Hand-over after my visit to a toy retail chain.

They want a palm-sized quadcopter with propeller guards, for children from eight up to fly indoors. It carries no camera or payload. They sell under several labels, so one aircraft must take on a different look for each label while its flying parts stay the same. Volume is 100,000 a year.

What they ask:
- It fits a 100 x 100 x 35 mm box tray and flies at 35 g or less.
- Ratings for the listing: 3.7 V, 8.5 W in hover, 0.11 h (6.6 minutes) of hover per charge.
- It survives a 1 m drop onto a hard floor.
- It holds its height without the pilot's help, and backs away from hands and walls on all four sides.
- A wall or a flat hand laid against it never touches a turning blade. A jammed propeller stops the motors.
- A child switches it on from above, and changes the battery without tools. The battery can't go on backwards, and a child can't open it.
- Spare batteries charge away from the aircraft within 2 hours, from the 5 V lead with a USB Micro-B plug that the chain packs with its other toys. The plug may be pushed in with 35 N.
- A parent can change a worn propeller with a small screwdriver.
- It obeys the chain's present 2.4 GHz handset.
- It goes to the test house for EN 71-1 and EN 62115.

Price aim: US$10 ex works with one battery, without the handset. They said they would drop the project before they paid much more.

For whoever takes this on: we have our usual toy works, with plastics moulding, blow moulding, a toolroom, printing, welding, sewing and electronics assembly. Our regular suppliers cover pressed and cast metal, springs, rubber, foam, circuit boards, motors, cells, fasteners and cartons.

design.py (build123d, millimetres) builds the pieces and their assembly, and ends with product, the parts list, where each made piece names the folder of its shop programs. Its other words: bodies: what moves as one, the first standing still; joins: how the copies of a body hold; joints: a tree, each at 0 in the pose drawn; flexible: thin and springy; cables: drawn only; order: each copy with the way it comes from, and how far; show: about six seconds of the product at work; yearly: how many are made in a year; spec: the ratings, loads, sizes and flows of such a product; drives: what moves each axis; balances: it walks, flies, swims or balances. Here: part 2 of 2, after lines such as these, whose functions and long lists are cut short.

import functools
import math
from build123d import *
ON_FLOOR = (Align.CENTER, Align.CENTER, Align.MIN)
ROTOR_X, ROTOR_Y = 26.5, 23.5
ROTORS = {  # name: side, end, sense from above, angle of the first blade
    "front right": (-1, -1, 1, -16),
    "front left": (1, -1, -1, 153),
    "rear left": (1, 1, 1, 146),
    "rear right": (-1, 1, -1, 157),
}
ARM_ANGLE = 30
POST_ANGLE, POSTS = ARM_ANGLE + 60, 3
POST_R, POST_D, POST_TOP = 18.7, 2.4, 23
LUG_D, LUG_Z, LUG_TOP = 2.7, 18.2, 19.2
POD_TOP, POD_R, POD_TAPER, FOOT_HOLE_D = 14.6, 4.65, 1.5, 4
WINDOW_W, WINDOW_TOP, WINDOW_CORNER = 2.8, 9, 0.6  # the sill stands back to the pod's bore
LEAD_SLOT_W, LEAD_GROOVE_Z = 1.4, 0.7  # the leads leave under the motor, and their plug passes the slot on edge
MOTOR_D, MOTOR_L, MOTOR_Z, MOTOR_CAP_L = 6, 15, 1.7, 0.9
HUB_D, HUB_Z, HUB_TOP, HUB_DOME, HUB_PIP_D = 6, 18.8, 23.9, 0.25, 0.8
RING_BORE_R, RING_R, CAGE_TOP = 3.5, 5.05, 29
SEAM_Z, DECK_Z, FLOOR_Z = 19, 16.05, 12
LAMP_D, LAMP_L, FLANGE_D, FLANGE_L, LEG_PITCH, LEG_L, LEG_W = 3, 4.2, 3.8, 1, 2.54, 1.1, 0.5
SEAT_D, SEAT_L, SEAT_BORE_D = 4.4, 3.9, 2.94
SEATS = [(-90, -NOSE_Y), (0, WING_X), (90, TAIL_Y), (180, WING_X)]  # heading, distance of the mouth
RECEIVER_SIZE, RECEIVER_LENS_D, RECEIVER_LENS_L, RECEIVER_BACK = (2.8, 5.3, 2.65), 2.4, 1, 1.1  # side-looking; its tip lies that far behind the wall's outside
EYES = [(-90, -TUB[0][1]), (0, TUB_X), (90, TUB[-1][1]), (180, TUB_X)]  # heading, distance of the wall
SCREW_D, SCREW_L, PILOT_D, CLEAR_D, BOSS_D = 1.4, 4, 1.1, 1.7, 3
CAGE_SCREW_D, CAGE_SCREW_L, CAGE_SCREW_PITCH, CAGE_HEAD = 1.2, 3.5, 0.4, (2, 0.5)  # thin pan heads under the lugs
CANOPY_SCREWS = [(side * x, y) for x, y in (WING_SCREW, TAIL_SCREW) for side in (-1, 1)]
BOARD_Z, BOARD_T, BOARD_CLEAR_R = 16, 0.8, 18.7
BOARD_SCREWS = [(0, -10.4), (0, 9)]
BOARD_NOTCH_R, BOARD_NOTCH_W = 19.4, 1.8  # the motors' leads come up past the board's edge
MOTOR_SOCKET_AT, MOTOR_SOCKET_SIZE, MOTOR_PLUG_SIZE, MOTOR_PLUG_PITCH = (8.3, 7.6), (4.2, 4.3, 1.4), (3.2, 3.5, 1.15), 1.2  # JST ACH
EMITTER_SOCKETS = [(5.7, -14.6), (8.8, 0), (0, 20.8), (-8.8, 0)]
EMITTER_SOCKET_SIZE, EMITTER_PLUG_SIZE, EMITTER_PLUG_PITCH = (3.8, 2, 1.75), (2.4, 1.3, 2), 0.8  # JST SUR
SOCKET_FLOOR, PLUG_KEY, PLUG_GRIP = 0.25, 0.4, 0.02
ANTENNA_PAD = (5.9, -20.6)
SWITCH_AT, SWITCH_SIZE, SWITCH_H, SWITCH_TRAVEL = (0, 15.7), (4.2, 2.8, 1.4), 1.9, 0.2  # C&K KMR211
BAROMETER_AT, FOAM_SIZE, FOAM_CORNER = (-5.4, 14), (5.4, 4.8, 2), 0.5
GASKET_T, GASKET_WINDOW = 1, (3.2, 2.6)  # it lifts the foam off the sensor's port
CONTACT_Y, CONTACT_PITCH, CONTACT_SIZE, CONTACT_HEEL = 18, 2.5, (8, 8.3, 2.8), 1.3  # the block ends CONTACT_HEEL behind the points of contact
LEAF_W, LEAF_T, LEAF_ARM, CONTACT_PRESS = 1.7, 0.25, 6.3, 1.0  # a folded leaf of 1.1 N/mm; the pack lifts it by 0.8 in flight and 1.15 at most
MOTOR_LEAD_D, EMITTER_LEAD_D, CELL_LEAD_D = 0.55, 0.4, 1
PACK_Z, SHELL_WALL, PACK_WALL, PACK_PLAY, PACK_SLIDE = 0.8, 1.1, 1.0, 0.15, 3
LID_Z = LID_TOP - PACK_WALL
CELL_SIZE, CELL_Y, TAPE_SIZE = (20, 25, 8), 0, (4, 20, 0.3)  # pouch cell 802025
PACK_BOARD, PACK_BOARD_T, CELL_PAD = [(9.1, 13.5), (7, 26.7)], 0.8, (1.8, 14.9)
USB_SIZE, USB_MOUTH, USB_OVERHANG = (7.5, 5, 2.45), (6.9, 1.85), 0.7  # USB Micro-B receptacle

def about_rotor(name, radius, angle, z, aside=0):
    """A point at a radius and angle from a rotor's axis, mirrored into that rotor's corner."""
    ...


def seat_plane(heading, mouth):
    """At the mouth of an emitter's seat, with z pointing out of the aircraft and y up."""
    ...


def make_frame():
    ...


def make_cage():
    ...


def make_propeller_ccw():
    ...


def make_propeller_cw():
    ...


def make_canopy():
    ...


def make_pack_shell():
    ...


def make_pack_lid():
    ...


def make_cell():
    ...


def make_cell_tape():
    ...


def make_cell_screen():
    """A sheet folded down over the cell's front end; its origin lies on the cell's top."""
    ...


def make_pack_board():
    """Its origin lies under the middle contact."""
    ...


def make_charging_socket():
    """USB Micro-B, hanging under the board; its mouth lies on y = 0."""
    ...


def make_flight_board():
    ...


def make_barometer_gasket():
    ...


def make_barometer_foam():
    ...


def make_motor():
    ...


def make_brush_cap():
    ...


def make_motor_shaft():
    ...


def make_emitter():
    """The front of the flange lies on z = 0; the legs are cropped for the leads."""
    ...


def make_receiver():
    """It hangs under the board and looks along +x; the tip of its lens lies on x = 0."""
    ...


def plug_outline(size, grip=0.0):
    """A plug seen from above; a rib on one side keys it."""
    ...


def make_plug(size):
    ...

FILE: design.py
def make_socket(size, plug_size):
    with BuildPart() as socket:
        Box(*size, align=ON_FLOOR)
        with BuildSketch(Plane.XY.offset(SOCKET_FLOOR)):
            add(plug_outline(plug_size))
        extrude(amount=size[2], mode=Mode.SUBTRACT)
    return socket.part


def make_motor_socket():
    """The plug goes in from above, and its leads leave toward -y."""
    with BuildPart() as socket:
        add(make_socket(MOTOR_SOCKET_SIZE, MOTOR_PLUG_SIZE))
        with Locations((0, -MOTOR_SOCKET_SIZE[1] / 2, SOCKET_FLOOR)):
            Box(2 * MOTOR_PLUG_PITCH, 2, 2, align=ON_FLOOR, mode=Mode.SUBTRACT)
    return socket.part


def motor_socket_place(name):
    side, end = ROTORS[name][:2]
    return Location((side * MOTOR_SOCKET_AT[0], end * MOTOR_SOCKET_AT[1], BOARD_Z + BOARD_T), (0, 0, 90 - 90 * end))


def emitter_socket_place(k):
    return Location((*EMITTER_SOCKETS[k], BOARD_Z + BOARD_T), (0, 0, SEATS[k][0] + 90))


def receiver_place(heading, wall):
    return Rot(0, 0, heading) * Pos(wall - RECEIVER_BACK, 0, BOARD_Z)


def make_switch():
    with BuildPart() as switch:
        Box(*SWITCH_SIZE, align=ON_FLOOR)
        with Locations((0, 0, 1 - SWITCH_TRAVEL)):
            Cylinder(0.85, SWITCH_H, align=ON_FLOOR, mode=Mode.SUBTRACT)
    return switch.part


def make_switch_plunger():
    with BuildPart() as plunger:
        with Locations((0, 0, 1)):
            Cylinder(0.8, SWITCH_H - 1, align=ON_FLOOR)
        chamfer(plunger.edges().filter_by(GeomType.CIRCLE).sort_by(Axis.Z)[-1], 0.15)
    return plunger.part


def make_contact_block():
    """It hangs under the board; its origin lies above the middle point of contact."""
    width, length, height = CONTACT_SIZE
    with BuildPart() as block:
        with Locations((0, CONTACT_HEEL, -height)):
            Box(width, length, height, align=(Align.CENTER, Align.MAX, Align.MIN))
            with GridLocations(CONTACT_PITCH, 0, 3, 1):
                Box(LEAF_W + 0.2, length - 0.4, height - 0.4, align=(Align.CENTER, Align.MAX, Align.MIN), mode=Mode.SUBTRACT)
    return block.part


def make_contact_spring():
    """A leaf of the contact block as it stands free: forward from its root, round a bend and back to its nose."""
    root, tip = -0.4 - LEAF_T / 2, LID_Z - CONTACT_PRESS - BOARD_Z
    with BuildPart() as leaf:
        with BuildSketch(Plane.YZ):
            with BuildLine():
                FilletPolyline((1, root), (0, root), (-LEAF_ARM, root - 0.2), (-LEAF_ARM, -2.3), (-1.3, -3.7), (0, tip - 0.5), (1.1, tip + 2.2), radius=0.5)
                offset(amount=LEAF_T / 2, side=Side.BOTH)
            make_face()
        extrude(amount=LEAF_W / 2, both=True)
    return leaf.part


def make_cage_screw():
    """Screw for plastics with a thin pan head and a cross recess."""
    d, length, (head_d, head_h) = CAGE_SCREW_D, CAGE_SCREW_L, CAGE_HEAD
    with BuildPart() as screw:
        with BuildSketch(Plane.XZ) as half:
            Polygon((0, -length), (0.35 * d, -length), (d / 2, 0.3 * d - length), (d / 2, 0), (head_d / 2, 0), (head_d / 2, head_h), (0, head_h), align=None)
            fillet(half.vertices().group_by(Axis.Y)[-1].sort_by(Axis.X)[-1], 0.6 * head_h)
        revolve(axis=Axis.Z)
        with Locations((0, 0, head_h)):
            Box(0.9 * d, d / 5, 0.7 * d, mode=Mode.SUBTRACT)
            Box(d / 5, 0.9 * d, 0.7 * d, mode=Mode.SUBTRACT)
    return screw.part


def make_screw(d, length):
    """Pan head screw for plastics, with a cross recess."""
    head_r, head_h = 0.96 * d, 0.83 * d
    with BuildPart() as screw:
        with BuildSketch(Plane.XZ) as half:
            Polygon((0, -length), (0.1 * d, -length), (d / 2, 0.8 * d - length), (d / 2, 0), (head_r, 0), (head_r, head_h), (0, head_h), align=None)
            fillet(half.vertices().group_by(Axis.Y)[-1].sort_by(Axis.X)[-1], 0.35 * d)
        revolve(axis=Axis.Z)
        with Locations((0, 0, head_h)):
            Box(d, d / 5, d, mode=Mode.SUBTRACT)
            Box(d / 5, d, d, mode=Mode.SUBTRACT)
    return screw.part


# ---------------------------------------------------------------- leads

def cable(d, colour, *stations):
    """A lead through (point, direction) stations."""
    return {"d": d, "finish": f"{colour} plastic", "through": [["airframe", [round(v, 2) for v in Vector(at)], [round(v, 2) for v in Vector(way)]] for at, way in stations]}


def motor_leads(name):
    """From the end of the brush cap through the pod's groove and slot, along the arm's channel, up past the board's edge and in a slack loop to the plug."""
    up, out = Vector(0, 0, 1), about_rotor(name, 1, ARM_ANGLE, 0) - about_rotor(name, 0, ARM_ANGLE, 0)
    bend, channel_z = 3 * MOTOR_LEAD_D, FLOOR_Z + 1.5
    way = [(1, MOTOR_Z, out - up * 0.8), (2.35, LEAD_GROOVE_Z + 0.4, out), (2.35 + bend, LEAD_GROOVE_Z + 0.4 + bend, up), (POD_R + 0.5, WINDOW_TOP - 0.5, up),
           (POD_R + 0.5, channel_z - 2, up), (POD_R + 2.5, channel_z, out), (BOARD_NOTCH_R - 2, channel_z, out), (BOARD_NOTCH_R, channel_z + 2, up), (BOARD_NOTCH_R, BOARD_Z + BOARD_T, up)]
    socket, hand = Plane(motor_socket_place(name)), ROTORS[name][0] * ROTORS[name][1]
    mouth, level = -MOTOR_PLUG_SIZE[1] / 2, SOCKET_FLOOR + MOTOR_PLUG_SIZE[2] / 2
    loop = [(mouth - 0.4, level + 2 * bend, -socket.y_dir), (mouth - 0.4 - bend, level + bend, -up), (mouth, level, socket.y_dir)]
    colours = ("red", "blue") if ROTORS[name][2] < 0 else ("white", "black")
    return [cable(MOTOR_LEAD_D, colour, *[(about_rotor(name, radius, ARM_ANGLE, z, hand * side * (MOTOR_LEAD_D / 2 + 0.02)), heading.normalized()) for radius, z, heading in way],
                  *[(socket.from_local_coords((side * MOTOR_PLUG_PITCH / 2, y, z)), heading) for y, z, heading in loop])
            for side, colour in zip((-1, 1), colours)]


def emitter_leads(k):
    """From the lamp's legs in an arch down into the plug."""
    seat, socket, top = seat_plane(*SEATS[k]), Plane(emitter_socket_place(k)), SOCKET_FLOOR + EMITTER_PLUG_SIZE[2]
    return [cable(EMITTER_LEAD_D, colour, (seat.from_local_coords((side * LEG_PITCH / 2, 0, -SEAT_L - FLANGE_L - LEG_L)), -seat.z_dir),
                  (socket.from_local_coords((side * EMITTER_PLUG_PITCH / 2, -1.6, top + 1.6)), -seat.z_dir), (socket.from_local_coords((side * EMITTER_PLUG_PITCH / 2, 0, top)), (0, 0, -1)))
            for side, colour in ((-1, "black"), (1, "yellow"))]


def antenna():
    """A quarter wave at 2.4 GHz, 31 mm, laid back under the spine; its far end is free."""
    x, y = ANTENNA_PAD
    return cable(0.6, "white", ((x, y, BOARD_Z + BOARD_T), (0, 0, 1)), ((x - 2, y + 6, CAGE_TOP - 3), (-0.1, 1, 0.1)), ((x - 2.8, y + 25, CAGE_TOP - 2.5), (0, 1, 0)))


def cell_leads():
    end, pad_z = CELL_Y + CELL_SIZE[1] / 2, LID_Z - PACK_BOARD_T
    return [cable(CELL_LEAD_D, colour, ((side * CELL_PAD[0], end, pad_z - 3.4), (0, 0.95, 0.3)), ((side * CELL_PAD[0], CELL_PAD[1], pad_z), (0, 0, 1)))
            for side, colour in ((1, "red"), (-1, "black"))]


if __name__ == "__main__":
    cage, ccw, cw = make_cage(), make_propeller_ccw(), make_propeller_cw()
    motor, brush_cap, shaft, emitter, spring = make_motor(), make_brush_cap(), make_motor_shaft(), make_emitter(), make_contact_spring()
    screw, cage_screw, receiver = make_screw(SCREW_D, SCREW_L), make_cage_screw(), make_receiver()
    motor_socket, motor_plug = make_motor_socket(), make_plug(MOTOR_PLUG_SIZE)
    emitter_socket, emitter_plug = make_socket(EMITTER_SOCKET_SIZE, EMITTER_PLUG_SIZE), make_plug(EMITTER_PLUG_SIZE)
    lugs = [about_rotor(name, POST_R, POST_ANGLE + k * 360 / POSTS, LUG_Z) for name in ROTORS for k in range(POSTS)]
    axes = {name: Pos(side * ROTOR_X, end * ROTOR_Y) for name, (side, end, _, _) in ROTORS.items()}
    spun = {name: axes[name] * Rot(0, 0, ROTORS[name][3]) for name in ROTORS}
    pods = [axis * Pos(0, 0, MOTOR_Z) for axis in axes.values()]
    over, board_top = Rot(180, 0, 0), BOARD_Z + BOARD_T
    assembly = Compound(children=[
        Pos() * make_frame(),  # Frame-1
        Pos() * make_canopy(),  # Canopy-1
        *[axes[name] * Rot(0, 0, 90 + 90 * ROTORS[name][1]) * cage for name in ROTORS],  # Cage
        spun["front right"] * ccw,  # Red propeller CCW-1
        spun["front left"] * cw,  # Red propeller CW-1
        spun["rear left"] * ccw,  # Black propeller CCW-1
        spun["rear right"] * cw,  # Black propeller CW-1
        *[pod * motor for pod in pods],  # Motor
        *[pod * brush_cap for pod in pods],  # Motor brush cap
        *[pod * shaft for pod in pods],  # Motor shaft
        *[seat_plane(*seat).offset(-SEAT_L).location * emitter for seat in SEATS],  # Infrared emitter
        Pos(0, 0, BOARD_Z) * make_flight_board(),  # Flight board-1
        Pos(*SWITCH_AT, board_top) * make_switch(),  # Power switch-1
        Pos(*SWITCH_AT, board_top) * make_switch_plunger(),  # Power switch plunger-1
        *[receiver_place(*eye) * receiver for eye in EYES],  # Infrared receiver
        *[motor_socket_place(name) * motor_socket for name in ROTORS],  # Motor socket
        *[motor_socket_place(name) * motor_plug for name in ROTORS],  # Motor plug
        *[emitter_socket_place(k) * emitter_socket for k in range(len(SEATS))],  # Emitter socket
        *[emitter_socket_place(k) * emitter_plug for k in range(len(SEATS))],  # Emitter plug
        Location((*BAROMETER_AT, board_top), (0, 0, 90)) * make_barometer_gasket(),  # Barometer gasket-1
        Location((*BAROMETER_AT, board_top + GASKET_T), (0, 0, 90)) * make_barometer_foam(),  # Barometer foam-1
        Pos(0, CONTACT_Y, BOARD_Z) * make_contact_block(),  # Battery connector-1
        *[Pos(k * CONTACT_PITCH, CONTACT_Y, BOARD_Z) * spring for k in (-1, 0, 1)],  # Battery contact spring
        Pos() * make_pack_shell(),  # Battery shell-1
        Pos() * make_pack_lid(),  # Battery lid-1
        Pos(0, CELL_Y, PACK_Z + SHELL_WALL) * make_cell_tape(),  # Cell tape-1
        Pos(0, CELL_Y, PACK_Z + SHELL_WALL + TAPE_SIZE[2]) * make_cell(),  # Cell-1
        Pos(0, CELL_Y, PACK_Z + SHELL_WALL + TAPE_SIZE[2] + CELL_SIZE[2]) * make_cell_screen(),  # Cell screen-1
        Pos(0, CONTACT_Y, LID_Z - PACK_BOARD_T) * make_pack_board(),  # Protection board-1
        Pos(0, PACK_BOARD[-1][1] + USB_OVERHANG, LID_Z - PACK_BOARD_T) * make_charging_socket(),  # Charging socket-1
        *[Pos(x, y, board_top) * screw for x, y in BOARD_SCREWS],  # Board screw
        *[Pos(x, y, DECK_Z) * over * screw for x, y in CANOPY_SCREWS],  # Canopy screw
        *[Pos(lug) * over * cage_screw for lug in lugs],  # Cage screw
    ])

PROPELLERS = ["Red propeller CCW-1", "Red propeller CW-1", "Black propeller CCW-1", "Black propeller CW-1"]
RED, BLACK = "#e81e48 plastic", "black plastic"
MOTOR = "coreless brushed DC motor 615, 6 x 15 mm, 3.7 V, 16000 rpm/V, 1.1 ohm"
SWITCH = "tactile switch KMR211, 32 V 50 mA, 1.2 N"
CONNECTOR = "battery spring connector, long stroke, 3 ways, 2.5 mm pitch, 7 A"
UP, DOWN = [0, 0, 1], [0, 0, -1]
RPM = 55000


def copies(name, count):
    return [f"{name}-{k + 1}" for k in range(count)]


SOCKETS = copies("Motor socket", 4) + copies("Emitter socket", 4)
PLUGS = copies("Motor plug", 4) + copies("Emitter plug", 4)

product = {
    "name": "Toy quadcopter drone with propeller guards",
    "yearly": 100000,
    "pieces": {
        "Frame": {"folder": "frame", "material": "PP", "finish": BLACK},
        "Canopy": {"folder": "canopy", "material": "ABS", "finish": RED},
        "Cage": {"folder": "cage", "material": "PP", "finish": BLACK},
        "Red propeller CCW": {"folder": "propeller_ccw", "material": "PP", "finish": RED},
        "Red propeller CW": {"folder": "propeller_cw", "material": "PP", "finish": RED},
        "Black propeller CCW": {"folder": "propeller_ccw", "material": "PP", "finish": BLACK},
        "Black propeller CW": {"folder": "propeller_cw", "material": "PP", "finish": BLACK},
        "Flight board": {"folder": "flight_board", "material": "FR4", "finish": "green"},
        "Barometer gasket": {"folder": "barometer_gasket", "material": "foam", "finish": "white foam"},
        "Barometer foam": {"folder": "barometer_foam", "material": "foam", "finish": "black foam"},
        "Battery shell": {"folder": "battery_shell", "material": "ABS", "finish": "#3a3a3a plastic"},
        "Battery lid": {"folder": "battery_lid", "material": "ABS", "finish": "#3a3a3a plastic"},
        "Cell tape": {"folder": "cell_tape", "material": "foam", "finish": "white foam"},
        "Protection board": {"folder": "protection_board", "material": "FR4", "finish": "green"},
        "Motor": {"bought": MOTOR, "material": "steel", "finish": "nickel", "grams": 1.68},
        "Motor brush cap": {"bought": MOTOR, "material": "PA6", "finish": BLACK, "grams": 0.05},
        "Motor shaft": {"bought": MOTOR, "material": "steel", "finish": "steel", "grams": 0.07},
        "Infrared emitter": {"bought": "infrared LED T-1 (3 mm), 940 nm, 1.3 V 20 mA, its back blacked out", "material": "epoxy", "finish": "#26262c plastic", "grams": 0.07},
        "Infrared receiver": {"bought": "side-looking infrared receiver IRM-V538, 38 kHz, 3 V", "material": "epoxy", "finish": "#26262c plastic", "grams": 0.07},
        "Motor socket": {"bought": "JST ACH header BM02B-ACHSS, 2 ways, 2 A", "material": "PA6", "finish": "ivory plastic", "grams": 0.03},
        "Motor plug": {"bought": "JST ACH plug ACHR-02V-S, 2 ways, 2 A", "material": "PA6", "finish": "white plastic", "grams": 0.02},
        "Emitter socket": {"bought": "JST SUR header BM02B-SURS, 2 ways, 0.5 A", "material": "PA6", "finish": "ivory plastic", "grams": 0.02},
        "Emitter plug": {"bought": "JST SUR plug 02SUR-32S, 2 ways, 0.5 A", "material": "PA6", "finish": "white plastic", "grams": 0.01},
        "Charging socket": {"bought": "USB Micro-B receptacle Molex 105017, 5 V 1.8 A", "material": "stainless steel", "finish": "nickel", "grams": 0.2},
        "Power switch": {"bought": SWITCH, "material": "PA6", "finish": "steel", "grams": 0.05},
        "Power switch plunger": {"bought": SWITCH, "material": "PA6", "finish": BLACK, "grams": 0.01},
        "Battery connector": {"bought": CONNECTOR, "material": "PA6", "finish": BLACK, "grams": 0.1},
        "Battery contact spring": {"bought": CONNECTOR, "material": "phosphor bronze", "finish": "gold", "grams": 0.07, "flexible": True},
        "Cell": {"bought": "lithium-polymer pouch cell 802025, 3.7 V 0.3 Ah, 25 C", "material": "aluminium laminate", "finish": "aluminium", "grams": 7.5},
        "Cell screen": {"bought": "polyester insulating sheet 0.2 mm, adhesive-backed, die-cut and creased", "material": "PET", "finish": "white plastic", "grams": 0.19},
        "Board screw": {"bought": f"TAPPING {SCREW_D}x{SCREW_L}"},
        "Canopy screw": {"bought": f"TAPPING {SCREW_D}x{SCREW_L}"},
        "Cage screw": {"bought": f"thin pan head thread-forming screw for plastics {CAGE_SCREW_D} x {CAGE_SCREW_L}, cross recess PH000", "material": "steel", "finish": "zinc steel", "grams": 0.03,
                       "threads": [{"male": True, "d": CAGE_SCREW_D, "pitch": -CAGE_SCREW_PITCH, "from": [0, 0, 0], "to": [0, 0, -CAGE_SCREW_L]}]},
    },
    "bodies": {
        "airframe": ["Frame-1"],
        **{f"{name} rotor": [PROPELLERS[k], f"Motor shaft-{k + 1}"] for k, name in enumerate(ROTORS)},
        "plunger": ["Power switch plunger-1"],
    },
    "joins": [
        *[[motor_can, "Frame-1", "press"] for motor_can in copies("Motor", 4)],
        *[[propeller, f"Motor shaft-{k + 1}", "press"] for k, propeller in enumerate(PROPELLERS)],
        *[[lamp, "Frame-1", "press"] for lamp in copies("Infrared emitter", 4)],
        *[[part, "Flight board-1", "solder"] for part in ("Power switch-1", "Battery connector-1", *copies("Infrared receiver", 4), *SOCKETS)],
        *[[plug, socket, "press"] for plug, socket in zip(PLUGS, SOCKETS)],
        ["Charging socket-1", "Protection board-1", "solder"],
        # Gasket and tape come with adhesive on both faces, the cell's screen on one
        ["Barometer gasket-1", "Flight board-1", "glue"],
        ["Barometer foam-1", "Barometer gasket-1", "glue"],
        ["Cell tape-1", "Battery shell-1", "glue"],
        ["Cell-1", "Cell tape-1", "glue"],
        ["Cell screen-1", "Cell-1", "glue"],
        ["Battery lid-1", "Battery shell-1", "weld"],  # ultrasonic
        ["Battery lid-1", "Frame-1", "snap"],
    ],
    "joints": [
        *[{"name": f"{name} propeller", "type": "hinge", "on": "airframe", "moves": f"{name} rotor", "at": [side * ROTOR_X, end * ROTOR_Y, HUB_Z], "axis": [0, 0, sense]}
          for name, (side, end, sense, _) in ROTORS.items()],
        {"name": "switch", "type": "slide", "on": "airframe", "moves": "plunger", "at": [*SWITCH_AT, BOARD_Z + BOARD_T + SWITCH_H], "axis": DOWN, "range": [0, SWITCH_TRAVEL]},
    ],
    # The speed is the motor's with little load; its propeller holds it to about 33,000 rpm in hover at 33.5 g and 38,000 at full thrust
    "drives": [{"joint": f"{name} propeller", "by": [f"Motor-{k + 1}", f"Motor shaft-{k + 1}"], "rated": 0.0004, "peak": 0.0009, "speed": RPM * 6} for k, name in enumerate(ROTORS)],
    "balances": True,  # it flies
    # Rails
    #   VBAT, 3.7 V, 2.9 A in hover at 33.5 g, 4.8 A at full thrust and 6 A at the drives' peak: the cell (7.5 A), its two leads, the protection board, three lands, the spring connector J1 (7 A).
    #     The protection trips at 0.15 V over 21 milliohm, 7.1 A, which four stalled motors (10 A) or a short pass, and resets when the load is gone.
    #   +3V0, 3.0 V, 60 mA: regulator U5, which the power button starts and the controller U1 holds on.
    #   VBUS, 5 V, 0.21 A: any USB lead in the pack's socket; the pack's charger fills the cell to 4.2 V through its protection in 100 minutes, and stops.
    # Loads and inputs
    #   Four motors, 1.2 A each at full thrust, 1.5 A at peak and 3.4 A stalled: VBAT and the MOSFETs Q1 to Q4 with freewheel diodes, at the sockets J2 to J5, two leads through each arm.
    #   Shunt R25 and amplifier U10 give U1 the supply's current at 0.25 V/A: it stops all motors when that stays 1 A over what their duty asks for 0.3 s, as with one jammed rotor.
    #   Four infrared emitters, 17 mA pulses in turn: outputs of U1, at the sockets of D9 to D12, two leads each. The receivers U6 to U9 under the board have an input each.
    #   Gyro and accelerometer U2 and barometer U3 on I2C; radio U4 on SPI, with the wire antenna at J6; the pack's thermistor on the middle contact.
    #   Power button SW1 carries only the regulator's enable current: after a second press U1 lets the regulator go, and the gates' pull-downs stop the motors. There are no brakes or encoders.
    "cables": [*[lead for name in ROTORS for lead in motor_leads(name)], *[lead for k in range(len(SEATS)) for lead in emitter_leads(k)], antenna(), *cell_leads()],
    # Motors and emitters come with leads and plugs. Each motor's plug goes ahead of it through the pod's slot, then into the tub, and waits on the deck until the board is in.
    "order": [
        {"put": ["Frame-1"]},
        *[{"put": [f"Motor-{k}", f"Motor brush cap-{k}", f"Motor shaft-{k}"], "from": UP, "travel": 25} for k in range(1, 5)],
        *[{"put": [f"Infrared emitter-{k + 1}"], "path": [list(seat_plane(*seat).z_dir * -(LAMP_L + 0.2)), [0, 0, 12]]} for k, seat in enumerate(SEATS)],
        {"group": "flight controller", "steps": [
            {"put": ["Flight board-1"]},
            {"put": ["Power switch-1", "Power switch plunger-1"], "from": UP, "travel": 5},
            {"put": SOCKETS, "from": UP, "travel": 5},
            {"put": copies("Infrared receiver", 4), "from": DOWN, "travel": 5},
            {"put": ["Battery connector-1", *copies("Battery contact spring", 3)], "from": DOWN, "travel": 8},
            {"put": ["Barometer gasket-1"], "from": UP, "travel": 5},
            {"put": ["Barometer foam-1"], "from": UP, "travel": 5}]},
        {"put": ["@flight controller"], "from": UP, "travel": 20},
        {"put": copies("Board screw", 2), "from": UP, "travel": 12},
        {"put": PLUGS, "from": UP, "travel": 8},
        {"put": ["Canopy-1"], "from": UP, "travel": 15},
        {"put": copies("Canopy screw", 4), "from": DOWN, "travel": 20},
        {"put": PROPELLERS, "from": UP, "travel": 15},
        {"put": copies("Cage", 4), "from": UP, "travel": 15},
        {"put": copies("Cage screw", 4 * POSTS), "from": DOWN, "travel": 22},
        {"group": "pack board", "steps": [
            {"put": ["Protection board-1"]},
            {"put": ["Charging socket-1"], "from": DOWN, "travel": 5}]},
        {"group": "battery pack", "steps": [
            {"put": ["Battery shell-1"]},
            {"put": ["Cell tape-1"], "from": UP, "travel": 12},
            # The cell's leads are soldered to the board on the bench, and the two go in together
            {"put": ["Cell-1", "@pack board"], "from": UP, "travel": 12},
            {"put": ["Cell screen-1"], "from": UP, "travel": 12},
            {"put": ["Battery lid-1"], "from": UP, "travel": 5}]},
        {"put": ["@battery pack"], "path": [[0, PACK_SLIDE, 0], [0, 0, -16]]},
    ],
    "show": [
        {"move": {"switch": SWITCH_TRAVEL}, "seconds": 0.3},
        {"move": {"switch": 0}, "light": True, "seconds": 0.3},
        {"move": {f"{name} propeller": 720 for name in ROTORS}, "seconds": 1.5, "steady": True},
        {"move": {f"{name} propeller": 3960 for name in ROTORS}, "seconds": 3, "steady": True},
        {"move": {f"{name} propeller": 4320 for name in ROTORS}, "seconds": 0.8},
    ],
    "spec": {"grams": 33.5, "volts": 3.7, "watts": 8.5, "run_hours": 0.11, "drop_mm": 1000},
}
